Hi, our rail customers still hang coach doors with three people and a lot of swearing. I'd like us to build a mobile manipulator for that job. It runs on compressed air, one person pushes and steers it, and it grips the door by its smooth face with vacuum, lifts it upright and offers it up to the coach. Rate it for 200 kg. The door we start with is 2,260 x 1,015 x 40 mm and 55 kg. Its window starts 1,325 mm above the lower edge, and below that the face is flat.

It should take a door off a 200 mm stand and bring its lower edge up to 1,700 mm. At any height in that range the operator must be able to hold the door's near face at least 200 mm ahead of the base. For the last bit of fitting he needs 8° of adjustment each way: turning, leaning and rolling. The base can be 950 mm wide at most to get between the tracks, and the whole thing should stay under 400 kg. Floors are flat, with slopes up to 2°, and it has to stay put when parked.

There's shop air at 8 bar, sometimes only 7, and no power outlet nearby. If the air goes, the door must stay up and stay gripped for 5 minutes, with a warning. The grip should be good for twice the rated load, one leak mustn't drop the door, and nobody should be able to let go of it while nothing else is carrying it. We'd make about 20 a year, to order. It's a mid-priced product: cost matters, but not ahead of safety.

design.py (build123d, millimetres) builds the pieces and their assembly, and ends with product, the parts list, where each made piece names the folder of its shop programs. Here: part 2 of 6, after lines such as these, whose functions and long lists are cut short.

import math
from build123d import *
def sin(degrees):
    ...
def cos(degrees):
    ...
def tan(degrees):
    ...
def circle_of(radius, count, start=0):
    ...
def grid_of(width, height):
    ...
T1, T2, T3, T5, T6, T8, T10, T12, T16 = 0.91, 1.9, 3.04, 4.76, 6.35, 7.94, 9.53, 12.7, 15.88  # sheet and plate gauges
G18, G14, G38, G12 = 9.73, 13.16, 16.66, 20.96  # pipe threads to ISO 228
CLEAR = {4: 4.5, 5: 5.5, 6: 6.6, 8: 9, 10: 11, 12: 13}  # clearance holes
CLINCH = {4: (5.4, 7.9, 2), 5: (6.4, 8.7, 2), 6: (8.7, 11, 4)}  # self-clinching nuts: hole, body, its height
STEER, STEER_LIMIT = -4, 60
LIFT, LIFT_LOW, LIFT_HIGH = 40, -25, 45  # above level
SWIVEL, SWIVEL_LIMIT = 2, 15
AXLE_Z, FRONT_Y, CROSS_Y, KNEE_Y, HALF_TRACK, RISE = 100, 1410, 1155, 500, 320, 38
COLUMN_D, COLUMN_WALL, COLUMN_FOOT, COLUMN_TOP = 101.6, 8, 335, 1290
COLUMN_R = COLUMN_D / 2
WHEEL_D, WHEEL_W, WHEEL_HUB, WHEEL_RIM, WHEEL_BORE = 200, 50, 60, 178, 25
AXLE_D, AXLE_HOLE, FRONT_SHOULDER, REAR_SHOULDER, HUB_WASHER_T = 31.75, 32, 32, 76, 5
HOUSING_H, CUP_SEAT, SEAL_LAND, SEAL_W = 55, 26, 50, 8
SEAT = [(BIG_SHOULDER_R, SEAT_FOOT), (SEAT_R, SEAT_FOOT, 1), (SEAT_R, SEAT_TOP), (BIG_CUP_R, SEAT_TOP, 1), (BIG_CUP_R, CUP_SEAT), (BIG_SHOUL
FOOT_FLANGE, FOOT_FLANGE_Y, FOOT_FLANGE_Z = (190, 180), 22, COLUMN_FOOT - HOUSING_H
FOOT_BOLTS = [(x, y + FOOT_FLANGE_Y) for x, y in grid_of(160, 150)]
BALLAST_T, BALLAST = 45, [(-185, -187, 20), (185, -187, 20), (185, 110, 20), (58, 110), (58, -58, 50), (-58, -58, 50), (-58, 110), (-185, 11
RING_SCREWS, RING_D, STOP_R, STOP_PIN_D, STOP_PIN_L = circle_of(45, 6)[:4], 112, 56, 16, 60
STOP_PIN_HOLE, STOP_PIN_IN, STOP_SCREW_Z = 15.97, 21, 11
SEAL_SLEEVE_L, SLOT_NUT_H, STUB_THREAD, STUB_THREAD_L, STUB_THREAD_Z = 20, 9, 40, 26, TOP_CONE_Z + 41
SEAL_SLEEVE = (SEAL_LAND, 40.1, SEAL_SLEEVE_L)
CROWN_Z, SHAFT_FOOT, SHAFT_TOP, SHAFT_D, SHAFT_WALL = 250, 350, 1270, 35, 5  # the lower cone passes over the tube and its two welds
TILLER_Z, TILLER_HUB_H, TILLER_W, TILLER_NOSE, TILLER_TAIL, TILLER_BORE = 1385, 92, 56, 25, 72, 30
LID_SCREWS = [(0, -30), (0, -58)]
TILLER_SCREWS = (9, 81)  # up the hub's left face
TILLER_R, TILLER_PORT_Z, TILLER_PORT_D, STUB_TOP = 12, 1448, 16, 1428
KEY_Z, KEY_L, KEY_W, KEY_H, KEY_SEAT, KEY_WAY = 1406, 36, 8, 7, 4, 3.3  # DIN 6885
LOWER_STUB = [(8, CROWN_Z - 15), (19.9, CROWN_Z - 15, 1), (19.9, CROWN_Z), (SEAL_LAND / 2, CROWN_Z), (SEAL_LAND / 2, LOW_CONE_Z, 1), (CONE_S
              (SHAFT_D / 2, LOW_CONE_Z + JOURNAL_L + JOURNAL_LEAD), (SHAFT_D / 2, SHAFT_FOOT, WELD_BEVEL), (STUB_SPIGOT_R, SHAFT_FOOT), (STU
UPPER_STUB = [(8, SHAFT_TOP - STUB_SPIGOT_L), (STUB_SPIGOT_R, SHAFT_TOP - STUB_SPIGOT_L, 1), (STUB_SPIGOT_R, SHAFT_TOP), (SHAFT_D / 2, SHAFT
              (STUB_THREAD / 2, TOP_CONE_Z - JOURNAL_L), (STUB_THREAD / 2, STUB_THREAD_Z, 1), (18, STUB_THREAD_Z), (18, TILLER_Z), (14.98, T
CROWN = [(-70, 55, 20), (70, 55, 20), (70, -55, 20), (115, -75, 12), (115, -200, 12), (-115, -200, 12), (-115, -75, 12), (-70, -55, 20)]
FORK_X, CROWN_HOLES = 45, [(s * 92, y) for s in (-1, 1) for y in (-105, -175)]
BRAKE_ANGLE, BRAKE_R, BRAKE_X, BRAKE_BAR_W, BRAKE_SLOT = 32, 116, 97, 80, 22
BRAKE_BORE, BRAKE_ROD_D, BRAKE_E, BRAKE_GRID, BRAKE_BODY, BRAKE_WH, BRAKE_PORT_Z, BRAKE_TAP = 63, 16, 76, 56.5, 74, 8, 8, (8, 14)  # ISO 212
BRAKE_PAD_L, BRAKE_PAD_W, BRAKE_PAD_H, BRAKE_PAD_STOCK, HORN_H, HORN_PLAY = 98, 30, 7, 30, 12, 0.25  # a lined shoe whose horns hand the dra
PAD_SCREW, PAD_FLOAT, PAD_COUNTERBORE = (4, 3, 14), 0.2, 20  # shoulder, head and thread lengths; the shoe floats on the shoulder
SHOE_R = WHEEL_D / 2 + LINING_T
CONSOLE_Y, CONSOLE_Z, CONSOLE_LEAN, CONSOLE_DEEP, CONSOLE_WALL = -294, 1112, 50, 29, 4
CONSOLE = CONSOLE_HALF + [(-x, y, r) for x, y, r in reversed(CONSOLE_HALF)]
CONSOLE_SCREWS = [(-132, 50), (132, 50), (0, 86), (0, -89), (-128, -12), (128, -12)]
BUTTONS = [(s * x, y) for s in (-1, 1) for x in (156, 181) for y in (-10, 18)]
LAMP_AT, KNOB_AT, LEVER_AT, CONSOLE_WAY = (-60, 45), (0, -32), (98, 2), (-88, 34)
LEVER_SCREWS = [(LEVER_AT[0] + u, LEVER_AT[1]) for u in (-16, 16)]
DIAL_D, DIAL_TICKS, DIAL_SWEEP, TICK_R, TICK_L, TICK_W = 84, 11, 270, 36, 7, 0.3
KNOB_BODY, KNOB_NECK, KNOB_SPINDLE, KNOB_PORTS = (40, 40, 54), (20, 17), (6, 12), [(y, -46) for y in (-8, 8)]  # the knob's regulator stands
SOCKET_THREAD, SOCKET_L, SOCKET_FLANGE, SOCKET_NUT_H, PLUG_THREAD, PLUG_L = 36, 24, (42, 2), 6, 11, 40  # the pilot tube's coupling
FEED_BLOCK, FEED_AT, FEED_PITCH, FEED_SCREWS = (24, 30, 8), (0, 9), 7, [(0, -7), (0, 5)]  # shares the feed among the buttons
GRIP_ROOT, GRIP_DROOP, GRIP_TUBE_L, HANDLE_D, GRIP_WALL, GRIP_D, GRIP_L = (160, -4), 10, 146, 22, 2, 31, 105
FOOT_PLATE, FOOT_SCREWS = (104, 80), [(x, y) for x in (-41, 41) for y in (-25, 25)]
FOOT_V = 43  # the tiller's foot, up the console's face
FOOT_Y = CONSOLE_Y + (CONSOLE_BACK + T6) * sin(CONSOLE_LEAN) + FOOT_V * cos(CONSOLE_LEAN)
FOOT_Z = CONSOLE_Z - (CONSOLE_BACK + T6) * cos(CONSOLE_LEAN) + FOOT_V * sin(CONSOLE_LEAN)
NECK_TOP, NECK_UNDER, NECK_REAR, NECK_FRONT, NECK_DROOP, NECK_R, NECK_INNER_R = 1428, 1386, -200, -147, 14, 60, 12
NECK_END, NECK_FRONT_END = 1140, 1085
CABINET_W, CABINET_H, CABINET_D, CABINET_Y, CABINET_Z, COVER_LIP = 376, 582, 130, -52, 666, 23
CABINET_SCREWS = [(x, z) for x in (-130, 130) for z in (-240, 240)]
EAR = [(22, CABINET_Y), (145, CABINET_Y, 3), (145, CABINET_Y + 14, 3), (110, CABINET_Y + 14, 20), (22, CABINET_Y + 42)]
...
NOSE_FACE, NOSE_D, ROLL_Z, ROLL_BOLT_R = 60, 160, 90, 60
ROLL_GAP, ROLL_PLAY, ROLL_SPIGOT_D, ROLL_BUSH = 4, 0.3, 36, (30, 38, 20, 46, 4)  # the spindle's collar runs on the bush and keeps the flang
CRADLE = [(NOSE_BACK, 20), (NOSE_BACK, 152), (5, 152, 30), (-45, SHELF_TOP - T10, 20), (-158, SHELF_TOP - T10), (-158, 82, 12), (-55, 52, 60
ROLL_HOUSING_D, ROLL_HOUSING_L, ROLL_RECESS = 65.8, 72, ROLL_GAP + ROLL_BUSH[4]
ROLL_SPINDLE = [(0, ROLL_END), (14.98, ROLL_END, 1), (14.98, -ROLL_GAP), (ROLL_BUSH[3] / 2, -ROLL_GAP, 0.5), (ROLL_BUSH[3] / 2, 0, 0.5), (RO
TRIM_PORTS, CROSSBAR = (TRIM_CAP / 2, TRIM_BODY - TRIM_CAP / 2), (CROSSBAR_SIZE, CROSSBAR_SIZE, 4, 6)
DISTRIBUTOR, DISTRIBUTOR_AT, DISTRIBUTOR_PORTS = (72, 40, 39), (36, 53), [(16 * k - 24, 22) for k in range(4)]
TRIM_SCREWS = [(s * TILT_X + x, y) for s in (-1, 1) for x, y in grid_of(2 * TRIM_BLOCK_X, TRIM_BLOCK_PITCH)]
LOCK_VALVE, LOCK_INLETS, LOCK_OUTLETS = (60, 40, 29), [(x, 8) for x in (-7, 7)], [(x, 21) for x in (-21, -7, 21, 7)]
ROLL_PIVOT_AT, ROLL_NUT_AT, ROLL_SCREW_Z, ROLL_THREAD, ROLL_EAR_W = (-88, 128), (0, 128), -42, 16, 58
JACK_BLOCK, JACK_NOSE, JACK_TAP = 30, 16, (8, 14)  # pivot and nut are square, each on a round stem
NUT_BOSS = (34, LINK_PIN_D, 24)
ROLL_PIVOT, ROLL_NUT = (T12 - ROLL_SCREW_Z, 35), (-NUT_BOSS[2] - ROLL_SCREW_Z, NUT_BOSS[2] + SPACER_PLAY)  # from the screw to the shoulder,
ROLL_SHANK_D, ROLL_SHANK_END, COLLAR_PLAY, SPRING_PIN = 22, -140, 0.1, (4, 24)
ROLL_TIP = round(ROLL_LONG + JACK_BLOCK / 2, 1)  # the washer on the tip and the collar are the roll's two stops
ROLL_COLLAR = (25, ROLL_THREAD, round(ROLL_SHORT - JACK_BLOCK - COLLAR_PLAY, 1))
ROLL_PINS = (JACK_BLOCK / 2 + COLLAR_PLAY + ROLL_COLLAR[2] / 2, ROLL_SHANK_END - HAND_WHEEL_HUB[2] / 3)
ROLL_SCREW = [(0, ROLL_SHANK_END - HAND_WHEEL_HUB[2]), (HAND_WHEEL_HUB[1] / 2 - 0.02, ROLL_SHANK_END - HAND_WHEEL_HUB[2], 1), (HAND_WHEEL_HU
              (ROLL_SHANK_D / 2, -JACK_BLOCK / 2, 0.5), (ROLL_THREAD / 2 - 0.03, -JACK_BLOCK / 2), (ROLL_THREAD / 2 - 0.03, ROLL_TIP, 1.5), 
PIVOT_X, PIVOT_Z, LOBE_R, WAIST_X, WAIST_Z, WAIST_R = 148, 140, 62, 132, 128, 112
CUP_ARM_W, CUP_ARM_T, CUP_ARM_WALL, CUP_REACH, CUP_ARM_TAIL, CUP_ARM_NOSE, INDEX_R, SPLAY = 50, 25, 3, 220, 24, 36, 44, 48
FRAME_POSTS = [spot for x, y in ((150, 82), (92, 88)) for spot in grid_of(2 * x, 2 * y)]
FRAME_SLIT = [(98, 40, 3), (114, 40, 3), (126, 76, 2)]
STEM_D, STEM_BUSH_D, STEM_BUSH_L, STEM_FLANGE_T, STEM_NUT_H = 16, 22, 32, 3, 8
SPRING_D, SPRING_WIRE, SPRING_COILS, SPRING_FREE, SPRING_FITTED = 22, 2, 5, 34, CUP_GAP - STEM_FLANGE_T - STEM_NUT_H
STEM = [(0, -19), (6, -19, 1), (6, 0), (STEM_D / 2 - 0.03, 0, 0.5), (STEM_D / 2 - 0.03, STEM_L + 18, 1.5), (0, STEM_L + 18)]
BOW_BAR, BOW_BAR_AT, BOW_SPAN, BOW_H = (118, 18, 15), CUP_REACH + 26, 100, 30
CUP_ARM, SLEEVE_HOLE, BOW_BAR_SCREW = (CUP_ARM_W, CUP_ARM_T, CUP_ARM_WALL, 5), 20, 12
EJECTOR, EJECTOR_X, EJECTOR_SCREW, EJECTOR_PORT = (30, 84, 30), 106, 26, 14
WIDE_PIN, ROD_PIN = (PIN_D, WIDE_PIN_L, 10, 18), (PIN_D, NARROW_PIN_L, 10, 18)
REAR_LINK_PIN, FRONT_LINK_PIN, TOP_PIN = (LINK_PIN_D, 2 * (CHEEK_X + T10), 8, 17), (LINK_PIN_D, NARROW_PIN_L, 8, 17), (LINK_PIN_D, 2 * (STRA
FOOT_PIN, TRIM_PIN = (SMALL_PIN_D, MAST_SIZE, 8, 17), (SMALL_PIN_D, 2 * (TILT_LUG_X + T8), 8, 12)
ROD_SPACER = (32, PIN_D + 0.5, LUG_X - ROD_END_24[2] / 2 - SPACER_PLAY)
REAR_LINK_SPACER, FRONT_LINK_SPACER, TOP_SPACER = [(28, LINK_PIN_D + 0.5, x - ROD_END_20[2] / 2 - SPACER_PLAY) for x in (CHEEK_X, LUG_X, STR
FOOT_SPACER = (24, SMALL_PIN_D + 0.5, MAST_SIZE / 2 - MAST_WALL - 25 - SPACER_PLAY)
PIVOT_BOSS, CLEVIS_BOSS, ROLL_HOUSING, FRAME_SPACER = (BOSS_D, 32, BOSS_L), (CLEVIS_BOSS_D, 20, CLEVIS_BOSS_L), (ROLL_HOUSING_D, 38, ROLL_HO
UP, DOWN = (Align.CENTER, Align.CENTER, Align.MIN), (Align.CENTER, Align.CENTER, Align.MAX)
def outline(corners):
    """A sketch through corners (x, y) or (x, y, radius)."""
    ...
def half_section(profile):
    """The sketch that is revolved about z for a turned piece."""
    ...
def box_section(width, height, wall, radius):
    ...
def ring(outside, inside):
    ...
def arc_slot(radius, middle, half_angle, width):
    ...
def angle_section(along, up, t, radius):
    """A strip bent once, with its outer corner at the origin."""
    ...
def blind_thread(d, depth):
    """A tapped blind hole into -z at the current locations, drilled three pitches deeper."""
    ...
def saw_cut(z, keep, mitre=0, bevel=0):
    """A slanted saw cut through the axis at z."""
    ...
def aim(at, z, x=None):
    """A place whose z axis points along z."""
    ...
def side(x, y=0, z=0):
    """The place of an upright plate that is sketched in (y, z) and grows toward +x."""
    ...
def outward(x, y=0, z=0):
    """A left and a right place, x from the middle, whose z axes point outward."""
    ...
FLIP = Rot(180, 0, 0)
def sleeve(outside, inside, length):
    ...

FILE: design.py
def make_bearing_seat():
    with BuildPart() as seat:
        revolve(half_section(SEAT), Axis.Z)
    return seat.part


def foot_plate(bore):
    with BuildPart() as plate:
        with BuildSketch(), Locations((0, FOOT_FLANGE_Y)):
            RectangleRounded(*FOOT_FLANGE, 12)
        extrude(amount=T6)
        Hole(bore / 2)
        with Locations(*FOOT_BOLTS):
            Hole(CLEAR[8] / 2)
    return plate.part


def make_foot_flange():
    return foot_plate(COLUMN_D + 0.3)


def make_bearing_cover():  # keeps the lower steering bearing's seal in
    return foot_plate(SEAL_LAND + 4)


def make_ballast():  # slides round the column from behind and lies on the foot flange
    with BuildPart() as ballast:
        extrude(outline(BALLAST), BALLAST_T)
        with Locations(*FOOT_BOLTS):
            Hole(CLEAR[8] / 2)
    return ballast.part


def make_saddle():  # welded to the column; the cheeks bolt to its ends
    with BuildPart() as saddle:
        extrude(outline([(-CHEEK_X, SADDLE_BACK), (CHEEK_X, SADDLE_BACK), (CHEEK_X, SADDLE_FRONT), (-CHEEK_X, SADDLE_FRONT)]), SADDLE_T)
        Hole(COLUMN_R)
        with Locations(*outward(CHEEK_X, CHEEK_BOLT_Y, SADDLE_BOLT_Z)):
            blind_thread(12, 16)
        with Locations(*outward(CHEEK_X, CHEEK_BOLT_Y, SADDLE_BOLT_Z - DOWEL_BELOW)):
            Hole(DOWEL_HOLE / 2, 17)
    return saddle.part


def make_cabinet_ear():
    with BuildPart() as ear:
        extrude(outline(EAR), T16)
        Hole(COLUMN_R)
        with Locations(aim((CABINET_SCREWS[-1][0], CABINET_Y, T16 / 2), (0, -1, 0))):
            Hole(8 / 2)  # tapped M8
    return ear.part


def make_lower_stub():
    with BuildPart() as stub:
        revolve(Pos(0, 0, -CROWN_Z) * half_section(LOWER_STUB), Axis.Z)
    return stub.part


def make_steering_tube():
    with BuildPart() as tube:
        extrude(ring(SHAFT_D, SHAFT_D - 2 * SHAFT_WALL), SHAFT_TOP - SHAFT_FOOT)
    return tube.part


def make_upper_stub():
    with BuildPart() as stub:
        revolve(Pos(0, 0, -SHAFT_TOP) * half_section(UPPER_STUB), Axis.Z)
        with BuildSketch(Plane((TILLER_BORE / 2 - KEY_SEAT, 0, KEY_Z - SHAFT_TOP), x_dir=(0, 0, 1), z_dir=(1, 0, 0))):
            SlotOverall(KEY_L, KEY_W)  # keyseat to DIN 6885
        extrude(amount=5, mode=Mode.SUBTRACT)
    return stub.part


def make_seal_sleeve():
    return sleeve(*SEAL_SLEEVE)


def make_stop_ring():  # covers the top bearing; its slot limits the steering
    with BuildPart() as plate:
        with BuildSketch():
            Circle(RING_D / 2)
            add(arc_slot(STOP_R, -90, STEER_LIMIT, 42))
            add(arc_slot(STOP_R, -90, STEER_LIMIT - 0.45, STOP_PIN_D + 1), mode=Mode.SUBTRACT)
        extrude(amount=T6)
        Hole(SEAL_LAND / 2 + 2)
        with Locations(*RING_SCREWS):
            Hole(CLEAR[6] / 2)
    return plate.part


def make_fork_crown():
    with BuildPart() as crown:
        extrude(outline(CROWN), T10)
        Hole(40.2 / 2)
        with Locations(*CROWN_HOLES):
            Hole(CLEAR[10] / 2)
    return crown.part


def make_fork_cheek():
    high, low = [(-BRAKE_R * cos(BRAKE_ANGLE) + s * sin(BRAKE_ANGLE), BRAKE_R * sin(BRAKE_ANGLE) + s * cos(BRAKE_ANGLE)) for s in (BRAKE_BAR_W / 2 + 1, 2 - BRAKE_BAR_W / 2)]
    top = CROWN_Z - T10 - AXLE_Z
    with BuildPart() as cheek:
        extrude(outline([(40, top), (high[0], top), high, low, (-16, -36, 30), (40, -36, 30)]), T10)
        Hole(AXLE_HOLE / 2)
    return cheek.part


def make_brake_bar():  # each cylinder slides in from the side with its shoe on
    length = 2 * BRAKE_X + BRAKE_BAR_W
    with BuildPart() as bar:
        with BuildSketch():
            RectangleRounded(length, BRAKE_BAR_W, 5)
            with GridLocations(length, 0, 2, 1):
                SlotCenterToCenter(length - 2 * BRAKE_X, BRAKE_SLOT, mode=Mode.SUBTRACT)
        extrude(amount=T8)
        with Locations((-BRAKE_X, 0), (BRAKE_X, 0)), GridLocations(BRAKE_GRID, BRAKE_GRID, 2, 2):
            Hole(CLEAR[8] / 2)
    return bar.part


def make_brake_pad():  # its back lies on z = 0
    with BuildPart() as pad:
        with Locations((0, 0, HORN_H)):
            Box(BRAKE_PAD_W, BRAKE_PAD_L, BRAKE_PAD_STOCK, align=DOWN)
        Box(BRAKE_PAD_W, BRAKE_BAR_W + 2 * HORN_PLAY, HORN_H, align=UP, mode=Mode.SUBTRACT)
        with Locations(side(0, 0, -BRAKE_PAD_H - SHOE_R)):
            Hole(SHOE_R)
        Hole(CLEAR[12] / 2)
        with Locations((0, 0, PAD_FLOAT - PAD_SCREW[0])):
            Cylinder(PAD_COUNTERBORE / 2, BRAKE_PAD_H, align=DOWN, mode=Mode.SUBTRACT)
    return pad.part


# ======== Tiller and console
def tiller_hub_outline():
    return outline([(-TILLER_W / 2, -TILLER_TAIL), (TILLER_W / 2, -TILLER_TAIL), (TILLER_W / 2, TILLER_NOSE, TILLER_R), (-TILLER_W / 2, TILLER_NOSE, TILLER_R)])


def make_tiller_hub():
    with BuildPart() as hub:
        extrude(tiller_hub_outline(), TILLER_HUB_H)
        Hole(TILLER_BORE / 2)
        Box(TILLER_BORE / 2 + KEY_WAY, KEY_W, TILLER_HUB_H, align=(Align.MIN, Align.CENTER, Align.MIN), mode=Mode.SUBTRACT)  # keyway to DIN 6885
        with Locations(side(TILLER_W / 2, 0, KEY_Z - TILLER_Z)):
            Hole(6 / 2, 12)  # tapped M6 for the set screw over the key
        with Locations(*[side(-TILLER_W / 2, 0, z) for z in TILLER_SCREWS]):
            Hole(6 / 2, TILLER_W / 2)  # tapped M6
        with Locations(side(TILLER_W / 2, -STOP_R, STOP_SCREW_Z)):
            Hole(6 / 2, TILLER_W / 2)  # tapped M6 for the set screw that keeps the stop pin in
        with Locations(aim((0, -TILLER_TAIL, TILLER_PORT_Z - TILLER_Z), (0, -1, 0))):
            Hole(TILLER_PORT_D / 2, TILLER_TAIL)  # way for the brake tubes
        with Locations((0, -STOP_R)):
            Hole(STOP_PIN_HOLE / 2, STOP_PIN_IN + 0.5)
        with Locations(*[(x, y, TILLER_HUB_H) for x, y in LID_SCREWS]):
            blind_thread(5, 9)
    return hub.part


def make_tiller_lid():
    with BuildPart() as lid:
        extrude(tiller_hub_outline(), T3)
        with Locations(*LID_SCREWS):
            Hole(CLEAR[5] / 2)
    return lid.part


def neck_corner(start_z, y):
    """Where the tiller's drooping top or underside turns down."""
    return y, start_z + (y + TILLER_TAIL) * tan(NECK_DROOP)


def make_tiller_side():
    foot = [(FOOT_Y + v * cos(CONSOLE_LEAN), FOOT_Z + v * sin(CONSOLE_LEAN)) for v in ((NECK_REAR - FOOT_Y) / cos(CONSOLE_LEAN), -FOOT_PLATE[1] / 2 + 4)]
    with BuildPart() as plate:
        extrude(outline([(-TILLER_TAIL, NECK_TOP), (*neck_corner(NECK_TOP, NECK_REAR), NECK_R), *foot, (NECK_FRONT, foot[1][1]), (*neck_corner(NECK_UNDER, NECK_FRONT), NECK_INNER_R), (-TILLER_TAIL, NECK_UNDER)]).moved(Pos(0, -TILLER_Z)), T3)
    return plate.part


def neck_legs(start_z, y, end_z):
    """The outside lengths of a tiller strip's upright and drooping legs."""
    corner = neck_corner(start_z, y)
    return corner[1] - end_z, (-TILLER_TAIL - y) / cos(NECK_DROOP) - T3 * tan(NECK_DROOP)


def neck_strip(upright, drooping, radius):
    a, b = -sin(NECK_DROOP), cos(NECK_DROOP)
    section = outline([(upright, 0), (upright, T3), (T3 * tan(45 - NECK_DROOP / 2), T3, radius), (drooping * a + T3 * b, drooping * b - T3 * a), (drooping * a, drooping * b), (0, 0, radius + T3)])
    with BuildPart() as strip:
        extrude(Plane.XZ * section, TILLER_W / 2 - T3, both=True)
    return strip.part


BACK_STRIP = (*neck_legs(NECK_TOP, NECK_REAR, NECK_END), NECK_R - T3)
BELLY_STRIP = (*neck_legs(NECK_UNDER + T3 / cos(NECK_DROOP), NECK_FRONT - T3, NECK_FRONT_END), NECK_INNER_R)


def make_tiller_back():
    return neck_strip(*BACK_STRIP)


def make_tiller_belly():
    return neck_strip(*BELLY_STRIP)


def make_tiller_foot():
    with BuildPart() as foot:
        with BuildSketch():
            RectangleRounded(*FOOT_PLATE, 6)
        extrude(amount=T6)
        with Locations(*FOOT_SCREWS):
            Hole(5 / 2)  # tapped M5
    return foot.part


def make_console_back():
    with BuildPart() as back:
        extrude(outline(CONSOLE), T6)
        with Locations(*[(x, y + FOOT_V) for x, y in FOOT_SCREWS]):
            Hole(CLEAR[5] / 2)
        with Locations(*CONSOLE_SCREWS):
            Hole(4 / 2)  # tapped M4
        with Locations(*LEVER_SCREWS):
            Hole(CLEAR[5] / 2)
        with Locations(FEED_AT), Locations(*FEED_SCREWS):
            Hole(4 / 2)  # tapped M4
        with Locations(CONSOLE_WAY):
            Hole((SOCKET_THREAD + 0.5) / 2)
        with BuildSketch(), Locations(KNOB_AT):
            RectangleRounded(KNOB_BODY[0] + 2, KNOB_BODY[1] + 2, 4)  # lets the regulator through and keeps it from turning
        extrude(amount=T6, mode=Mode.SUBTRACT)
    return back.part


def make_grip_tube():
    with BuildPart() as tube:
        extrude(ring(HANDLE_D, HANDLE_D - 2 * GRIP_WALL), GRIP_TUBE_L)
    return tube.part


def make_console_rim():
    with BuildPart() as rim:
        with BuildSketch():
            add(outline(CONSOLE))
            offset(amount=-CONSOLE_WALL, mode=Mode.SUBTRACT)
            with Locations(*CONSOLE_SCREWS):
                Circle(9.5)
        extrude(amount=CONSOLE_DEEP)
        with Locations(*CONSOLE_SCREWS):
            Hole(5 / 2)
    return rim.part


def make_console_face():
    with BuildPart() as face:
        extrude(outline(CONSOLE), T5)
        with Locations(*CONSOLE_SCREWS):
            Hole(CLEAR[4] / 2)
        with Locations(*BUTTONS):
            Hole(12 / 2)  # tapped M12 x 1
        with Locations(LAMP_AT):
            Hole(20 / 2)  # tapped M20 x 1.5
        with Locations(KNOB_AT):
            Hole((KNOB_NECK[0] + 0.5) / 2)
    return face.part


def make_knob_dial():
    with BuildPart() as dial:
        extrude(ring(DIAL_D, KNOB_NECK[0] + 0.5), T2)
        with Locations((0, 0, T2)), PolarLocations(TICK_R, DIAL_TICKS, start_angle=90 - DIAL_SWEEP / 2, angular_range=DIAL_SWEEP, endpoint=True):
            Box(TICK_L, TICK_W, 0.3, align=DOWN, mode=Mode.SUBTRACT)
    return dial.part


# ======== Cabinet
def tray(width, height, depth):
    """A sheet with four flanges folded up; the corners are notched."""
    with BuildPart() as folded:
        Box(width - 5 * T2, height - 5 * T2, T2, align=UP)
        for turn, across, along in ((0, width, height), (90, height, width), (180, width, height), (270, height, width)):
            extrude(Rot(0, 0, turn) * Pos(-across / 2, 0, 0) * (Plane.XZ * angle_section(3 * T2, depth, T2, T2)), along / 2 - 2.5 * T2, both=True)
    return folded.part


def make_cabinet():
    with BuildPart() as box:
        add(tray(CABINET_W, CABINET_H, CABINET_D))
        with Locations(*CABINET_SCREWS):
            Hole(CLEAR[8] / 2)
        with Locations(*[aim((x, CABINET_H / 2, ROOF_OUT), (0, 1, 0)) for x in ROOF_UNIONS]):
            Hole(20.5 / 2, 5)
        with Locations(*[aim((x, CABINET_H / 2, ROOF_OUT), (0, 1, 0)) for x in ROOF_GROMMETS], TANK_WAY):
            Hole(GROMMET_HOLE / 2, 5)
        with Locations(*[side(-CABINET_W / 2, z, LIP_SCREW_OUT) for z in LIP_SCREWS]):
            Hole(CLINCH[4][0] / 2, 5)
        with Locations(*[side(CABINET_W / 2, z, WALL_OUT) for z in (STOP_Z, LOWERING_Z, START_Z)]):
            Hole((WALL_THREAD + 0.5) / 2, 5)
        for x, out, hole in FLOOR_HOLES:
            with Locations(aim((x, -CABINET_H / 2, T2 + T8 + out), (0, -1, 0))):
                Hole(hole / 2, 5)
    return box.part


def make_cabinet_cover():
    with BuildPart() as cover:
        add(tray(COVER_W, COVER_H, COVER_LIP))
        for x, d in GAUGES:
            with Locations((x - COVER_PLAY / 2, -GAUGE_Z)):
                Hole(d / 2 + 1.5)
        with Locations(*[(x - COVER_PLAY / 2, -z) for x, z in COVER_SCREWS]):
            Hole(CLEAR[6] / 2)
        with Locations(*[side(-COVER_W / 2, z, COVER_OUT - LIP_SCREW_OUT) for z in LIP_SCREWS]):
            Hole(CLEAR[4] / 2, 5)
    return cover.part


def make_rating_plate():
    with BuildPart() as plate:
        with BuildSketch():
            RectangleRounded(*RATING_PLATE, 3)
        extrude(amount=T1)
    return plate.part


def valve_screws(size):
    """Where a valve's two screws stand, from its middle."""
    return [(s * (size[0] / 2 - 6), s * (size[1] / 2 - 6)) for s in (-1, 1)]


def make_valve_plate():
    with BuildPart() as plate:
        with BuildSketch():
            RectangleRounded(*VALVE_PLATE, 8)
        extrude(amount=T8)
        with Locations(*CABINET_SCREWS):
            Hole(CLEAR[8] / 2)
        with Locations(TANK_WAY):
            Hole(17)  # room for the grommet
        with Locations(*COVER_SCREWS):
            Hole(6 / 2)  # tapped M6
        with Locations(*[(x + u, y + v) for valve, *middles in VALVE_LAYOUT for x, y in middles for u, v in valve_screws(valve[0])]):
            Hole(5 / 2)  # tapped M5
    return plate.part


# ======== Shoulder
def make_cheek():
    with BuildPart() as cheek:
        extrude(outline(CHEEK), T10)
        with Locations((0, 0), (0, -CYLINDER_DOWN)):
            Hole(FLANGE_PILOT / 2)
            with PolarLocations(FLANGE_SCREW_R, 6):
                Hole(5 / 2)  # tapped M5
        with Locations((0, LINK_UP)):
            Hole(LINK_PIN_D / 2)
        with Locations(*CHEEK_BOLTS):
            Hole(CLEAR[12] / 2)
        with Locations(*[Rot(0, 0, LIFT_LOW) * Pos(LIMIT_U, LIMIT_W + w) for w in LIMIT_SCREWS]):
            Hole(5 / 2)  # tapped M5 for the low-stop valve
        lower, upper = [(y, z - DOWEL_BELOW) for y, z in CHEEK_BOLTS]
        with Locations(upper):
            Hole(DOWEL_D / 2)
        with BuildSketch(), Locations(lower):
            SlotOverall(DOWEL_SLOT, DOWEL_D, rotation=90)  # takes up the error in the saddles' pitch
        extrude(amount=T10, mode=Mode.SUBTRACT)
    return cheek.part


def make_bearing_flange():
    with BuildPart() as flange:
        revolve(half_section(FLANGE), Axis.Z)
        with PolarLocations(FLANGE_SCREW_R, 6):
            Hole(CLEAR[5] / 2)
    return flange.part


def make_trunnion():  # welded through the arm, and through the cylinder's clevis
    with BuildPart() as trunnion:
        revolve(half_section(TRUNNION), Axis.Z)
        with Locations(Pos(0, 0, TRUNNION_END), Pos(0, 0, -TRUNNION_END) * FLIP):
            blind_thread(*CAP_TAP)
    return trunnion.part


def make_pivot_cap():
    return sleeve(*PIVOT_CAP)


def pin_profile(d, length):
    return [(0, -length / 2), ((d - PIN_PLAY) / 2, -length / 2, 1), ((d - PIN_PLAY) / 2, length / 2, 1), (0, length / 2)]


def pin(d, length, thread, depth):
    """A pivot pin, tapped at both ends for its washers' screws."""
    with BuildPart() as part:
        revolve(half_section(pin_profile(d, length)), Axis.Z)
        with Locations(Pos(0, 0, length / 2), Pos(0, 0, -length / 2) * FLIP):
            blind_thread(thread, depth)
    return part.part


def make_wide_pin():
    return pin(*WIDE_PIN)


def make_rod_pin():
    return pin(*ROD_PIN)


def make_rear_link_pin():
    return pin(*REAR_LINK_PIN)


def make_front_link_pin():
    return pin(*FRONT_LINK_PIN)


def make_top_pin():
    return pin(*TOP_PIN)


def make_foot_pin():
    return pin(*FOOT_PIN)


def make_trim_pin():
    return pin(*TRIM_PIN)


def make_rod_spacer():
    return sleeve(*ROD_SPACER)


def make_rear_link_spacer():
    return sleeve(*REAR_LINK_SPACER)


def make_front_link_spacer():
    return sleeve(*FRONT_LINK_SPACER)


def make_foot_spacer():
    return sleeve(*FOOT_SPACER)


def make_top_spacer():
    return sleeve(*TOP_SPACER)


# ======== Arm
def make_arm_tube():
    with BuildPart() as tube:
        extrude(Plane.XY.offset(ARM_TAIL) * box_section(ARM_SIZE, ARM_SIZE, ARM_WALL, ARM_R), ARM_TUBE_END - ARM_TAIL)
        with Locations(side(0)):
            Hole(TRUNNION_HOLE / 2)
        with Locations(aim((0, -ARM_HALF, ARM_WAY_U), (0, 1, 0))):
            Hole(ARM_WAY_D / 2, 2 * ARM_WALL)
        with Locations(*[side(0, w, BRACKET_U + u) for u, w in BRACKET_SCREWS], *[side(0, w, HANDLE_U + u) for u, w in HANDLE_SCREWS]):
            Hole(6 / 2)  # tapped M6
    return tube.part


def make_arm_fork():
    nose = ARM_L - FORK_START
    taper = ARM_TUBE_END - FORK_START
    end = ARM_HALF - (nose + FORK_END_R - taper) * tan(FORK_TAPER)
    with BuildPart() as fork:
        extrude(outline([(0, -ARM_HALF, 3), (taper, -ARM_HALF), (nose + FORK_END_R, -end, FORK_END_R - 1), (nose + FORK_END_R, end, FORK_END_R - 1), (taper, ARM_HALF), (0, ARM_HALF, 3)]), T8)
        with Locations((nose, 0)):
            Hole(PIN_D / 2)
    return fork.part


def make_fork_cover():
    with BuildPart() as cover:
        Box(ARM_SIZE, FORK_COVER_L, T5, align=(Align.CENTER, Align.MIN, Align.MIN))
    return cover.part


def make_fork_lid():
    with BuildPart() as lid:
        add(make_fork_cover())
        with BuildSketch(), Locations((0, FORK_COVER_L)):
            RectangleRounded(LID_NOTCH_W, 2 * LID_NOTCH_L, 20)
        extrude(amount=T5, mode=Mode.SUBTRACT)
    return lid.part


def make_rod_lug():
    rear, front = [(u - ROD_PIN_U, -ARM_HALF - ROD_PIN_W) for u in LUG_ROOT]
    eye = [(LUG_R * cos(a), LUG_R * sin(a)) for a in (24, -60, -140)]
    with BuildPart() as lug:
        with BuildSketch():
            with BuildLine():
                Polyline(eye[2], rear, front, eye[0])
                ThreePointArc(*eye)
            make_face()
        extrude(amount=T8)
        Hole(PIN_D / 2)
    return lug.part


def make_bracket_side():
    with BuildPart() as plate:
        with BuildSketch():
            add(outline([(-BRACKET_W / 2, BRACKET_FOOT, 6), (BRACKET_W / 2, BRACKET_FOOT, 6), (BRACKET_W / 2, BRACKET_TOP - 6, 18), (-BRACKET_W / 2, BRACKET_TOP, 18)]))
            with Locations((0, LINK_UP - 5)):
                SlotOverall(76, 19, rotation=-10, mode=Mode.SUBTRACT)
        extrude(amount=T5)
        with Locations(*BRACKET_SCREWS):
            Hole(CLEAR[6] / 2)
    return plate.part


def make_bracket_web():  # its slot steadies the levelling link sideways
    with BuildPart() as web:
        with BuildSketch():
            Rectangle(ARM_SIZE, BRACKET_WEB_H, align=(Align.CENTER, Align.MIN))
            with Locations((0, BRACKET_WEB_H)):
                SlotOverall(2 * (BRACKET_WEB_H + ARM_HALF + LINK_D - LINK_UP * cos(LIFT_HIGH)), LINK_D + 3, rotation=90, mode=Mode.SUBTRACT)
        extrude(amount=T5)
    return web.part


def make_handle_plate():
    with BuildPart() as plate:
        with BuildSketch():
            RectangleRounded(*HANDLE_PLATE, 4)
        extrude(amount=T5)
        with Locations(*HANDLE_SCREWS):
            Hole(CLEAR[6] / 2)
    return plate.part


def mitred_handle(length):
    with BuildPart() as tube:
        extrude(ring(HANDLE_D, HANDLE_D - 2 * HANDLE_WALL), length + HANDLE_D)
        saw_cut(length, Keep.BOTTOM, mitre=45)
    return tube.part


def make_handle_stub():
    return mitred_handle(HANDLE_STUB_L)


def make_handle_bar():
    return mitred_handle(HANDLE_DROP)


def make_link():  # threaded M20 x 1.5 at both ends
    with BuildPart() as link:
        Cylinder(LINK_D / 2, ARM_L - 2 * LINK_INSET, align=UP)
        chamfer(link.edges().filter_by(GeomType.CIRCLE), 1)
    return link.part


# ======== Lift cylinder
def make_clevis_plate():
    with BuildPart() as plate:
        extrude(outline([(-34, -33, 32), (CAP_START - T10, -42), (CAP_START - T10, 42), (-34, 33, 32)]), T10)
        Hole(TRUNNION_D / 2 + 0.1)
        with Locations((CLEVIS_BOSS_AT, 0)):
            Hole(CLEVIS_BOSS_D / 2 + 0.2)
    return plate.part


def make_clevis_boss():
    return sleeve(*CLEVIS_BOSS)


def make_clevis_flange():
    with BuildPart() as flange:
        with BuildSketch():
            RectangleRounded(*CLEVIS_FLANGE, 10)
        extrude(amount=T10)
        with GridLocations(*CLEVIS_GRID, 2, 2):
            Hole(CLEAR[8] / 2)
    return flange.part


def cap_blank():
    with BuildPart() as cap:
        with BuildSketch():
            RectangleRounded(CAP_SIZE, CAP_SIZE, CAP_R)
        extrude(amount=-CAP_T)
        revolve(half_section([(0, 0), *SPIGOT, (0, SPIGOT_H)]), Axis.Z)
        with GridLocations(TIE_GRID, TIE_GRID, 2, 2):
            Hole(CLEAR[12] / 2)
    return cap.part


def make_rear_cap():
    with BuildPart() as cap:
        add(cap_blank())
        with Locations(REAR_PORT):
            Hole(G12 / 2)  # G1/2 port
        with Locations(*[Pos(x, y, -CAP_T) * FLIP for x, y in grid_of(*CLEVIS_GRID)]):
            blind_thread(8, 18)
    return cap.part

def make_front_cap():
    with BuildPart() as cap:
        add(cap_blank())
        Hole(GLAND_PILOT / 2)
        with Locations(FRONT_PORT):
            Hole(G12 / 2)  # G1/2 breather
        with Locations(*[Pos(x, y, -CAP_T) * FLIP for x, y in circle_of(GLAND_SCREW_R, 4)]):
            blind_thread(6, 14)
    return cap.part


def barrel_profile(bore):  # with a lead-in for the seals at each end
    mouth, outside = BORE / 2 + BARREL_LEAD[0], BORE / 2 + BARREL_WALL
    return [(mouth, 0), (outside, 0), (outside, BARREL_L), (mouth, BARREL_L), (bore / 2, BARREL_L - BARREL_LEAD[1]), (bore / 2, BARREL_LEAD[1])]


def make_barrel():  # drawn tube with a ground bore
    with BuildPart() as barrel:
        revolve(half_section(barrel_profile(BORE)), Axis.Z)
    return barrel.part


def make_piston():
    with BuildPart() as piston:
        revolve(half_section(PISTON), Axis.Z)
    return piston.part


def make_piston_rod():  # threaded M24 x 2 at both ends
    with BuildPart() as rod:
        revolve(half_section(PISTON_ROD), Axis.Z)
    return rod.part


def make_gland():
    with BuildPart() as gland:
        revolve(half_section(GLAND), Axis.Z)
        with PolarLocations(GLAND_SCREW_R, 4):
            Hole(CLEAR[6] / 2)
    return gland.part


def make_cushion():  # its gap lets the air reach the whole piston at the end of the stroke
    with BuildPart() as cushion:
        extrude(ring(100, 64), CUSHION_T)
        Box(60, 12, CUSHION_T, align=(Align.MIN, Align.CENTER, Align.MIN), mode=Mode.SUBTRACT)
    return cushion.part


def make_tie_rod():  # threaded M12 at both ends
    with BuildPart() as rod:
        Cylinder(12 / 2, TIE_ROD_L, align=UP)
        chamfer(rod.edges().filter_by(GeomType.CIRCLE), 1)
    return rod.part


# ======== Mast
def hose_guard_screws(height):
    return (15 - height / 2, height / 2 - 15)


def make_mast():
    half = MAST_SIZE / 2
    with BuildPart() as mast:
        extrude(Plane.XY.offset(MAST_FOOT) * box_section(MAST_SIZE, MAST_SIZE, MAST_WALL, MAST_R), MAST_TOP - MAST_FOOT)
        with BuildSketch(Plane.XZ.offset(half)):  # windows for the slide cylinder's ports
            with Locations((0, MAST_WINDOW_Z)):
                SlotOverall(*MAST_WINDOW, rotation=90)
            with Locations((0, SLIDE_PORTS[1])):
                Circle(MAST_PORT_D / 2)
        extrude(amount=-MAST_WALL, mode=Mode.SUBTRACT)
        with BuildSketch(Plane.XY.offset(MAST_FOOT)):  # seats for the rails
            with Locations((RAIL_X - RAIL_W / 2, half - RAIL_SEAT)):
                Rectangle(half, RAIL_SEAT, align=(Align.MIN, Align.MIN))
            mirror(about=Plane.YZ)
        extrude(amount=MAST_TOP - MAST_FOOT, dir=(0, 0, 1), mode=Mode.SUBTRACT)
        with Locations(side(0, 0, SLIDE_PIN_Z)):
            Hole(SMALL_PIN_D / 2)
        with Locations(*[aim((s * RAIL_X, half, RAIL_Z + z), (0, 1, 0)) for s in (-1, 1) for z in RAIL_HOLES]):
            Hole(5 / 2, 2 * MAST_WALL)  # tapped M5
        with Locations(*[aim((HOSE_GUARD_SCREW_X, -half, z + v), (0, 1, 0)) for z, h in HOSE_GUARDS for v in hose_guard_screws(h)]):
            Hole(5 / 2, 2 * MAST_WALL)  # tapped M5
        with Locations(side(0, 0, MAST_TOP - MAST_CAP_SCREW)):
            Hole(CLEAR[4] / 2)
    return mast.part


def make_mast_lug():
    with BuildPart() as lug:
        extrude(outline(MAST_LUG), T8)
        Hole(BOSS_D / 2 + 0.15)
        with Locations((0, LINK_UP)):
            Hole(LINK_PIN_D / 2)
    return lug.part


def make_pivot_boss():  # takes two flanged bushes; one at the arm's tip, one at the tilt
    return sleeve(*PIVOT_BOSS)


def make_mast_cap():  # centres the slide cylinder's collar in the mast
    inner = MAST_SIZE - 2 * MAST_WALL - 0.6
    with BuildPart() as cap:
        with BuildSketch():
            RectangleRounded(MAST_SIZE, MAST_SIZE, MAST_R)
        extrude(amount=MAST_CAP_T)
        Cylinder(MAST_COLLAR_D / 2, MAST_COLLAR_H, align=UP)
        chamfer(cap.edges().sort_by(Axis.Z)[-1], 2)
        with BuildSketch():
            RectangleRounded(inner, inner, MAST_R - MAST_WALL)
        extrude(amount=-2 * MAST_CAP_SCREW)
        Hole(45.4 / 2)
        with Locations(*outward(inner / 2, 0, -MAST_CAP_SCREW)):
            Hole(3.2 / 2, 14)
    return cap.part


def hose_guard(height):
    with BuildPart() as guard:
        extrude(Plane.XZ * angle_section(HOSE_GUARD_IN - HOSE_GUARD_X, HOSE_GUARD_SIDE, T2, 3), height / 2, both=True)
        with Locations(*[(HOSE_GUARD_SCREW_X - HOSE_GUARD_X, v) for v in hose_guard_screws(height)]):
            Hole(CLEAR[5] / 2)
    return guard.part


def make_upper_hose_guard():
    return hose_guard(HOSE_GUARDS[0][1])


def make_lower_hose_guard():
    return hose_guard(HOSE_GUARDS[1][1])


# ======== Carriage
def make_strap():
    with BuildPart() as strap:
        extrude(outline(STRAP), T8)
        with Locations((MAST_Y, TOP_PIN_Z)):
            Hole(LINK_PIN_D / 2)
        with Locations(*[(DUCT_Y + DUCT_SCREW_OUT, DUCT_Z + z) for z in DUCT_SCREWS], *STRAP_SCREWS):
            Hole(5 / 2)  # tapped M5
    return strap.part


def carriage_plate(width, top):
    return outline([(-width / 2, FACE_FOOT), (width / 2, FACE_FOOT), (width / 2, top), (-width / 2, top)])


def make_carriage_face():
    with BuildPart() as face:
        extrude(carriage_plate(2 * STRAP_X, FACE_TOP), T16)
        for z in (0, T16 - FACE_SEAT):  # seats for the rail blocks and for the hub plate
            extrude(Plane.XY.offset(z) * carriage_plate(FACE_SEAT_W, FACE_TOP), FACE_SEAT, mode=Mode.SUBTRACT)
        with Locations(*[(x, z, FACE_SEAT + FACE_T) for x, z in BLOCK_SCREWS]):
            CounterBoreHole(CLEAR[5] / 2, COUNTERBORE_5 / 2, FACE_T - BLOCK_SCREW_GRIP)
        with Locations(*HUB_SCREWS):
            Hole(8 / 2)  # tapped M8
    return face.part


def make_hub_plate():  # the ribs stand on z = 0
    with BuildPart() as plate:
        extrude(carriage_plate(HUB_PLATE_W, HUB_PLATE_TOP), HUB_PLATE_T)
        with Locations(*HUB_SCREWS):
            Hole(CLEAR[8] / 2)
    return plate.part


def make_hub_rib():
    tip = -math.sqrt((HUB_D / 2) ** 2 - (RIB_TIP - 4) ** 2)
    with BuildPart() as rib:
        extrude(outline([(-RIB_ROOT, -RIB_L), (RIB_ROOT, -RIB_L), (RIB_TIP, tip), (-RIB_TIP, tip)]), T10)
        Hole(HUB_D / 2)
    return rib.part


def make_hub_deck():  # the top rib; the swivel's clamp screws into its ear
    with BuildPart() as deck:
        extrude(outline([(-RIB_ROOT, -RIB_L), (RIB_ROOT, -RIB_L), (RIB_ROOT, -50, 20), (SWIVEL_CLAMP_R + 18, -20, 15), (SWIVEL_CLAMP_R + 18, 20, 15), (0, 20), (0, -20), (-HUB_D / 2 - 2, -20)]), T12)
        Hole(HUB_D / 2)
        with Locations((SWIVEL_CLAMP_R, 0)):
            Hole(10 / 2)  # tapped M10
    return deck.part


def make_swivel_hub():
    with BuildPart() as hub:
        revolve(half_section(HUB), Axis.Z)
    return hub.part


def make_hose_duct():  # a Z strip that carries the hose loop's moving leg
    section = outline([(DUCT_FOOT, 0), (DUCT_FOOT, T2), (T2, T2, 3), (T2, DUCT_OUT, 3 + T2), (T2 - DUCT_FACE, DUCT_OUT), (T2 - DUCT_FACE, DUCT_OUT - T2), (0, DUCT_OUT - T2, 3), (0, 0, 3 + T2)])
    with BuildPart() as duct:
        extrude(Plane.XZ * section, DUCT_H / 2, both=True)
        with Locations(*[(DUCT_SCREW_OUT, z) for z in DUCT_SCREWS]):
            Hole(CLEAR[5] / 2)
    return duct.part


# ======== Head
def make_swivel_spindle():  # threaded M40 x 1.5 at its foot
    with BuildPart() as spindle:
        revolve(half_section(SPINDLE), Axis.Z)
    return spindle.part


def make_swivel_table():
    with BuildPart() as table:
        with BuildSketch():
            add(outline(TABLE))
            add(arc_slot(SWIVEL_CLAMP_R, 0, SWIVEL_LIMIT - 0.3, CLEAR[10]), mode=Mode.SUBTRACT)
        extrude(amount=T10)
        Hole(40.2 / 2)
    return table.part


def make_upright():
    with BuildPart() as upright:
        extrude(outline(UPRIGHT), T8)
        with Locations((TILT_Y, TILT_Z)):
            Hole(PIN_D / 2)
        with Locations(DISTRIBUTOR_AT), Locations(*valve_screws(DISTRIBUTOR)):
            Hole(5 / 2)  # tapped M5
    return upright.part


def make_crossbar():
    with BuildPart() as bar:
        extrude(box_section(*CROSSBAR), CROSSBAR_L / 2, both=True)
    return bar.part


def make_trim_lug():
    foot = TABLE_TOP + CROSSBAR_SIZE - TILT_Z
    with BuildPart() as lug:
        extrude(outline([(-14, foot), (14, foot), (20, -8, 20), (20, 19, 17), (-20, 19, 17), (-20, -8, 20)]), T8)
        Hole(SMALL_PIN_D / 2)
    return lug.part


def make_cradle_side():
    with BuildPart() as plate:
        extrude(outline(CRADLE), T8)
        Hole(BOSS_D / 2 + 0.15)
    return plate.part


def make_shelf():
    with BuildPart() as shelf:
        with BuildSketch():
            RectangleRounded(SHELF_W, SHELF_D, 10)
        extrude(amount=T10)
        with Locations((-TILT_X, 0), (TILT_X, 0)):
            Hole(16)
        with Locations(*TRIM_SCREWS):
            Hole(8 / 2)  # tapped M8
        with Locations(*valve_screws(LOCK_VALVE)):
            Hole(5 / 2)  # tapped M5
    return shelf.part


def make_nose_plate():  # its ear carries the roll screw's nut
    with BuildPart() as nose:
        with BuildSketch():
            Circle(NOSE_D / 2)
            with Locations((0, ROLL_NUT_AT[1] / 2)):
                SlotCenterToCenter(ROLL_NUT_AT[1], ROLL_EAR_W, rotation=90)
        extrude(amount=T10)
        Hole(ROLL_HOUSING_D / 2 + 0.15)
        with Locations(ROLL_NUT_AT):
            Hole(NUT_BOSS[0] / 2 + 0.15)
    return nose.part


def make_nut_boss():
    return sleeve(*NUT_BOSS)


def make_roll_housing():
    return sleeve(*ROLL_HOUSING)


def make_roll_spindle():
    with BuildPart() as spindle:
        revolve(half_section(ROLL_SPINDLE), Axis.Z)
        with Locations(Pos(0, 0, ROLL_SPINDLE[0][1]) * FLIP):
            blind_thread(*CAP_TAP)
    return spindle.part


def make_roll_flange():  # six M10 on a 120 circle; it is clamped to the spindle's collar and welded on the far side
    with BuildPart() as flange:
        extrude(ring(NOSE_D, ROLL_SPIGOT_D), T12)
        with Locations(*circle_of(ROLL_BOLT_R, 6, 30)):
            Hole(10 / 2)  # tapped M10
    return flange.part


def jack_stem(shoulder, length):
    radius = (LINK_PIN_D - PIN_PLAY) / 2
    return [(radius, shoulder), (radius, shoulder + length, 1), (0, shoulder + length)]


def jack_block(shoulder, length):
    """A square block that swivels on its stem; the roll screw passes through it along x."""
    with BuildPart() as block:
        with Locations((0, 0, shoulder)):
            Box(JACK_BLOCK, JACK_BLOCK, shoulder + JACK_NOSE, align=DOWN)
        revolve(half_section([(0, shoulder), *jack_stem(shoulder, length)]), Axis.Z)
        with Locations(side(0)):
            Hole(ROLL_THREAD / 2)
        with Locations((0, 0, shoulder + length)):
            blind_thread(*JACK_TAP)
    return block.part


def make_roll_pivot():
    return jack_block(*ROLL_PIVOT)


def make_roll_nut():  # tapped M16
    return jack_block(*ROLL_NUT)


def make_roll_screw():  # threaded M16 from its tip to the collar
    with BuildPart() as screw:
        revolve(half_section(ROLL_SCREW), Axis.Z)
        with Locations((0, 0, ROLL_TIP)):
            blind_thread(*JACK_TAP)
        with Locations(*[side(0, 0, z) for z in ROLL_PINS]):
            Hole(SPRING_PIN[0] / 2)
    return screw.part


def make_roll_collar():
    with BuildPart() as collar:
        add(sleeve(*ROLL_COLLAR))
        with Locations(side(0, 0, ROLL_COLLAR[2] / 2)):
            Hole(SPRING_PIN[0] / 2)
    return collar.part


def make_frame_plate():
    with BuildPart() as plate:
        with BuildSketch() as web:
            Rectangle(2 * PIVOT_X + LOBE_R, 2 * PIVOT_Z + LOBE_R)
            with Locations(*[(s * (WAIST_X + WAIST_R), 0) for s in (-1, 1)]):
                Circle(WAIST_R, mode=Mode.SUBTRACT)
            with Locations(*[(0, s * (WAIST_Z + WAIST_R + 20)) for s in (-1, 1)]):
                Circle(WAIST_R + 20, mode=Mode.SUBTRACT)
            with GridLocations(2 * PIVOT_X, 2 * PIVOT_Z, 2, 2):
                Circle(LOBE_R)
            fillet(web.vertices(), 30)
            with PolarLocations(0, 2):
                add(outline([(-78, 108, 7), (-34, 82, 8), (34, 82, 8), (78, 108, 7)]), mode=Mode.SUBTRACT)
            for s, t in grid_of(2, 2):
                add(outline([(s * x, t * y, r) for x, y, r in FRAME_SLIT]), mode=Mode.SUBTRACT)
        extrude(amount=T5)
        Hole(25)
        with Locations(*circle_of(ROLL_BOLT_R, 6, 30), *grid_of(2 * PIVOT_X, 2 * PIVOT_Z)):
            Hole(CLEAR[10] / 2)
        with Locations(ROLL_PIVOT_AT):
            Hole(LINK_PIN_D / 2)
        with Locations(*FRAME_POSTS):
            Hole(CLEAR[6] / 2)
        with Locations(*[(s * (PIVOT_X + INDEX_R * sin(a)), t * (PIVOT_Z + INDEX_R * cos(a))) for s in (-1, 1) for t in (-1, 1) for a in (0, SPLAY, 2 * SPLAY)]):
            Hole(CLEAR[10] / 2)  # three settings for each arm
        with Locations(*[(s * EJECTOR_X, t * EJECTOR_SCREW) for s in (-1, 1) for t in (-1, 1)]):
            Hole(5 / 2)  # tapped M5
    return plate.part


def make_cup_arm():
    with BuildPart() as arm:
        extrude(Plane.XY.offset(-CUP_ARM_TAIL) * box_section(*CUP_ARM), CUP_ARM_TAIL + CUP_REACH + CUP_ARM_NOSE)
        for along, d in ((0, SLEEVE_HOLE), (INDEX_R, SLEEVE_HOLE), (CUP_REACH, STEM_BUSH_D)):
            with Locations(aim((0, 0, along), (0, 1, 0))):
                Hole(d / 2)
        with Locations(*[aim((s * BOW_BAR_SCREW, CUP_ARM_T / 2, BOW_BAR_AT), (0, 1, 0)) for s in (-1, 1)]):
            Hole(CLEAR[5] / 2, 2 * CUP_ARM_WALL)
    return arm.part


def make_cup_stem():  # threaded M12 for its lock nut and M16 for the cup
    with BuildPart() as stem:
        revolve(half_section(STEM), Axis.Z)
    return stem.part


def make_stem_spring():  # its coils are drawn as a sleeve
    with BuildPart() as spring:
        extrude(ring(SPRING_D, SPRING_D - 2 * SPRING_WIRE), SPRING_FITTED)
    return spring.part


def make_frame_spacer():  # between the frame plates; those in the arms keep the bolts from crushing them
    return sleeve(*FRAME_SPACER)


def make_bow_bar():
    with BuildPart() as bar:
        Box(*BOW_BAR)
        with Locations((-BOW_BAR_SCREW, 0), (BOW_BAR_SCREW, 0), *[aim((s * BOW_SPAN / 2, 0, 0), (0, 1, 0)) for s in (-1, 1)]):
            Hole(CLEAR[5] / 2)
    return bar.part


# ======== Bought: fasteners, bearings and seals
SOCKET = {4: (7, 3), 5: (8.5, 4), 6: (10, 5), 8: (13, 6), 10: (16, 8)}  # ISO 4762: head, key
BUTTON = {4: (7.6, 2.2, 2.5), 5: (9.5, 2.75, 3), 6: (10.5, 3.3, 4), 8: (14, 4.4, 5), 10: (17.5, 5.5, 6)}  # ISO 7380: head, height, key
FLATS = {5: 8, 6: 10, 8: 13, 10: 16, 12: 18, 16: 24, 20: 30, 24: 36, 36: 41}


def hexagon(flats, z, height, mode=Mode.ADD):
    extrude(Plane.XY.offset(z) * outline(circle_of(flats / 2 / cos(30), 6)), height, mode=mode)


def make_cap_screw(d, length):
    with BuildPart() as screw:
        Cylinder(SOCKET[d][0] / 2, d, align=UP)
        Cylinder(d / 2, length, align=DOWN)
        hexagon(SOCKET[d][1], 0.45 * d, d, Mode.SUBTRACT)
    return screw.part


def make_button_screw(d, length):
    head, height, key = BUTTON[d]
    with BuildPart() as screw:
        with BuildSketch(Plane.XZ):
            with BuildLine():
                Polyline((0.62 * key, height), (0, height), (0, -length), (d / 2, -length), (d / 2, 0), (head / 2, 0), (head / 2, 0.15 * height))
                RadiusArc((0.62 * key, height), (head / 2, 0.15 * height), 0.6 * head)
            make_face()
        revolve(axis=Axis.Z)
        hexagon(key, 0.4 * height, height, Mode.SUBTRACT)
    return screw.part


def make_tapping_screw():
    with BuildPart() as screw:
        Cylinder(4, 3, align=UP)
        fillet(screw.edges().sort_by(Axis.Z)[-1], 1.5)
        Cylinder(4.2 / 2, 16, align=DOWN)
    return screw.part


def make_hex_bolt(d, length):
    with BuildPart() as bolt:
        hexagon(FLATS[d], 0, {6: 4, 8: 5.3, 10: 6.4, 12: 7.5}[d])
        Cylinder(d / 2, length, align=DOWN)
    return bolt.part


def make_set_screw():
    with BuildPart() as screw:
        Cylinder(3, 10, align=DOWN)
        hexagon(3, -3, 3, Mode.SUBTRACT)
    return screw.part


def make_shoulder_screw(shoulder, head, thread):  # 12 on M10; the shoulder seats on z = 0
    with BuildPart() as screw:
        revolve(half_section([(0, -thread), (5, -thread, 0.8), (5, 0), (6, 0), (6, shoulder), (9, shoulder), (9, shoulder + head, 0.6), (0, shoulder + head)]), Axis.Z)
        hexagon(5, shoulder + head - 3.5, 3.5, Mode.SUBTRACT)
    return screw.part


def make_spring_pin():  # ISO 8752, as fitted; its slit is not drawn
    d, length = SPRING_PIN
    with BuildPart() as part:
        extrude(ring(d, 0.6 * d), length / 2, both=True)
    return part.part


def make_nut(d, height):
    with BuildPart() as nut:
        hexagon(FLATS[d], 0, height)
        Hole(d / 2)
    return nut.part


def make_locknut(d, height, collar):  # ISO 7040
    with BuildPart() as nut:
        hexagon(FLATS[d], 0, height)
        with Locations((0, 0, height)):
            Cone(0.47 * FLATS[d], 0.4 * FLATS[d], collar, align=UP)
        Hole(d / 2)
    return nut.part


def make_clinch_nut(d):
    hole, body, height = CLINCH[d]
    with BuildPart() as nut:
        Cylinder(body / 2, height, align=UP)
        Cylinder(hole / 2, 0.9, align=DOWN)
        Hole(d / 2)
    return nut.part


def make_ring(outside, inside, height):  # washers, seals and guide bands
    with BuildPart() as part:
        extrude(ring(outside, inside), height)
    return part.part


def make_o_ring(bore, cord):
    with BuildPart() as part:
        Torus((bore + cord) / 2, cord / 2)
    return part.part


def make_piston_seal():  # a U-cup, open toward the pressure
    with BuildPart() as seal:
        revolve(half_section([(82.1, 0), (84.1, 0), (85.5, 6), (87, 6), (88.6, 0), (90.6, 0), (89.6, 10), (82.5, 10)]), Axis.Z)
    return seal.part


def make_dowel(d, length):
    with BuildPart() as dowel:
        Cylinder(d / 2, length, align=UP)
        chamfer(dowel.edges().filter_by(GeomType.CIRCLE), 1.2)
    return dowel.part


def make_pull_dowel():  # ISO 8735
    with BuildPart() as dowel:
        add(make_dowel(DOWEL_D, DOWEL_L))
        with Locations((0, 0, DOWEL_L)):
            Hole(6 / 2, 12)
    return dowel.part


def make_key():
    with BuildPart() as key:
        with BuildSketch():
            SlotOverall(KEY_L, KEY_W)
        extrude(amount=KEY_H)
    return key.part


def make_slotted_nut():  # KM8; one sets a pair of bearings, a second jams it
    with BuildPart() as nut:
        extrude(ring(58, 40), SLOT_NUT_H)
        with PolarLocations(29, 4):
            Box(5, 6, 2 * SLOT_NUT_H, mode=Mode.SUBTRACT)
    return nut.part


def make_standoff():
    with BuildPart() as post:
        hexagon(10, 0, STANDOFF_L)
        Cylinder(3, 7, align=DOWN)
        with Locations((0, 0, STANDOFF_L)):
            Hole(3, 14)
    return post.part


def raceway(bore, outside, z):
    return outside / 2 - 0.19 * (outside - bore) + z * tan(14)


def make_bearing_cup(bore, outside, width, cup):
    with BuildPart() as part:
        revolve(half_section([(raceway(bore, outside, 0), 0), (outside / 2, 0, 1), (outside / 2, cup), (raceway(bore, outside, cup), cup)]), Axis.Z)
    return part.part


def make_bearing_cone(bore, outside, width, cup):  # with its rollers and cage as one cone
    rib = bore / 2 + 0.22 * (outside - bore)
    with BuildPart() as part:
        revolve(half_section([(bore / 2, 0), (bore / 2 + 2.5, 0), (bore / 2 + 2.5, 1.5), (raceway(bore, outside, 1.5) - 0.03, 1.5), (raceway(bore, outside, cup) - 0.03, cup), (rib, cup + 1.5), (rib, width), (bore / 2, width, 1)]), Axis.Z)
    return part.part


def make_flanged_bush(bore, outside, length, flange, t):  # r7 outside, for an H7 seat; the flange lies above z = 0
    with BuildPart() as bush:
        revolve(half_section([(bore / 2, t - length), (outside / 2 + 0.02, t - length, 0.6), (outside / 2 + 0.02, 0), (flange / 2, 0), (flange / 2, t), (bore / 2, t, 0.6)]), Axis.Z)
    return bush.part


def make_rod_end(bore, thread, ball_w, eye_w, eye, reach, tapped, flats, ball):  # the bore runs along y, the shank to -z
    with BuildPart() as body:
        Cylinder(eye / 2, eye_w, rotation=(90, 0, 0))
        revolve(half_section([(0, -reach), (flats * 0.46, -reach), (flats * 0.46, -eye * 0.75), (eye_w * 0.45, -eye * 0.42), (0, -eye * 0.42)]), Axis.Z)
        hexagon(flats, -reach, thread / 2)
        Sphere(ball / 2 + 0.03, mode=Mode.SUBTRACT)
        with Locations((0, 0, -reach)):
            Hole(thread / 2, tapped)
    return body.part


def make_rod_end_ball(bore, thread, ball_w, *rest):
    radius = rest[-1] / 2
    flat = math.sqrt(radius**2 - (ball_w / 2) ** 2)
    with BuildPart() as ball:
        with BuildSketch():
            with BuildLine():
                Polyline((flat, ball_w / 2), (bore / 2, ball_w / 2), (bore / 2, -ball_w / 2), (flat, -ball_w / 2))
                ThreePointArc((flat, -ball_w / 2), (radius, 0), (flat, ball_w / 2))
            make_face()
        revolve(axis=Axis.Y)
    return ball.part


# ======== Bought: wheels, tank and handles
def make_wheel_centre():
    with BuildPart() as centre:
        extrude(ring(WHEEL_RIM, WHEEL_RIM - 14), WHEEL_W / 2, both=True)
        Cylinder(WHEEL_RIM / 2 - 6, 7)
        with PolarLocations(56, 6):
            Box(54, 5.5, 35)
        Cylinder(31, WHEEL_HUB - 1)
        Hole(24)
        with Locations((0, 0, -WHEEL_HUB / 2), (0, 0, WHEEL_HUB / 2)):
            Hole(26, 15.5)
    return centre.part


def make_wheel_tread():
    with BuildPart() as tread:
        Cylinder(WHEEL_D / 2, WHEEL_W)
        fillet(tread.edges().filter_by(GeomType.CIRCLE), 3)
        Hole(WHEEL_RIM / 2)
    return tread.part


def make_wheel_bearings():  # two 6205 and the tube between them, as one piece that stands still with the axle
    with BuildPart() as bearings:
        Cylinder(WHEEL_BORE / 2 + 3.5, WHEEL_HUB)
        with Locations((0, 0, 8 - WHEEL_HUB / 2), (0, 0, WHEEL_HUB / 2 - 8)):
            Cylinder(26, 14.9)
        Hole(WHEEL_BORE / 2)
    return bearings.part
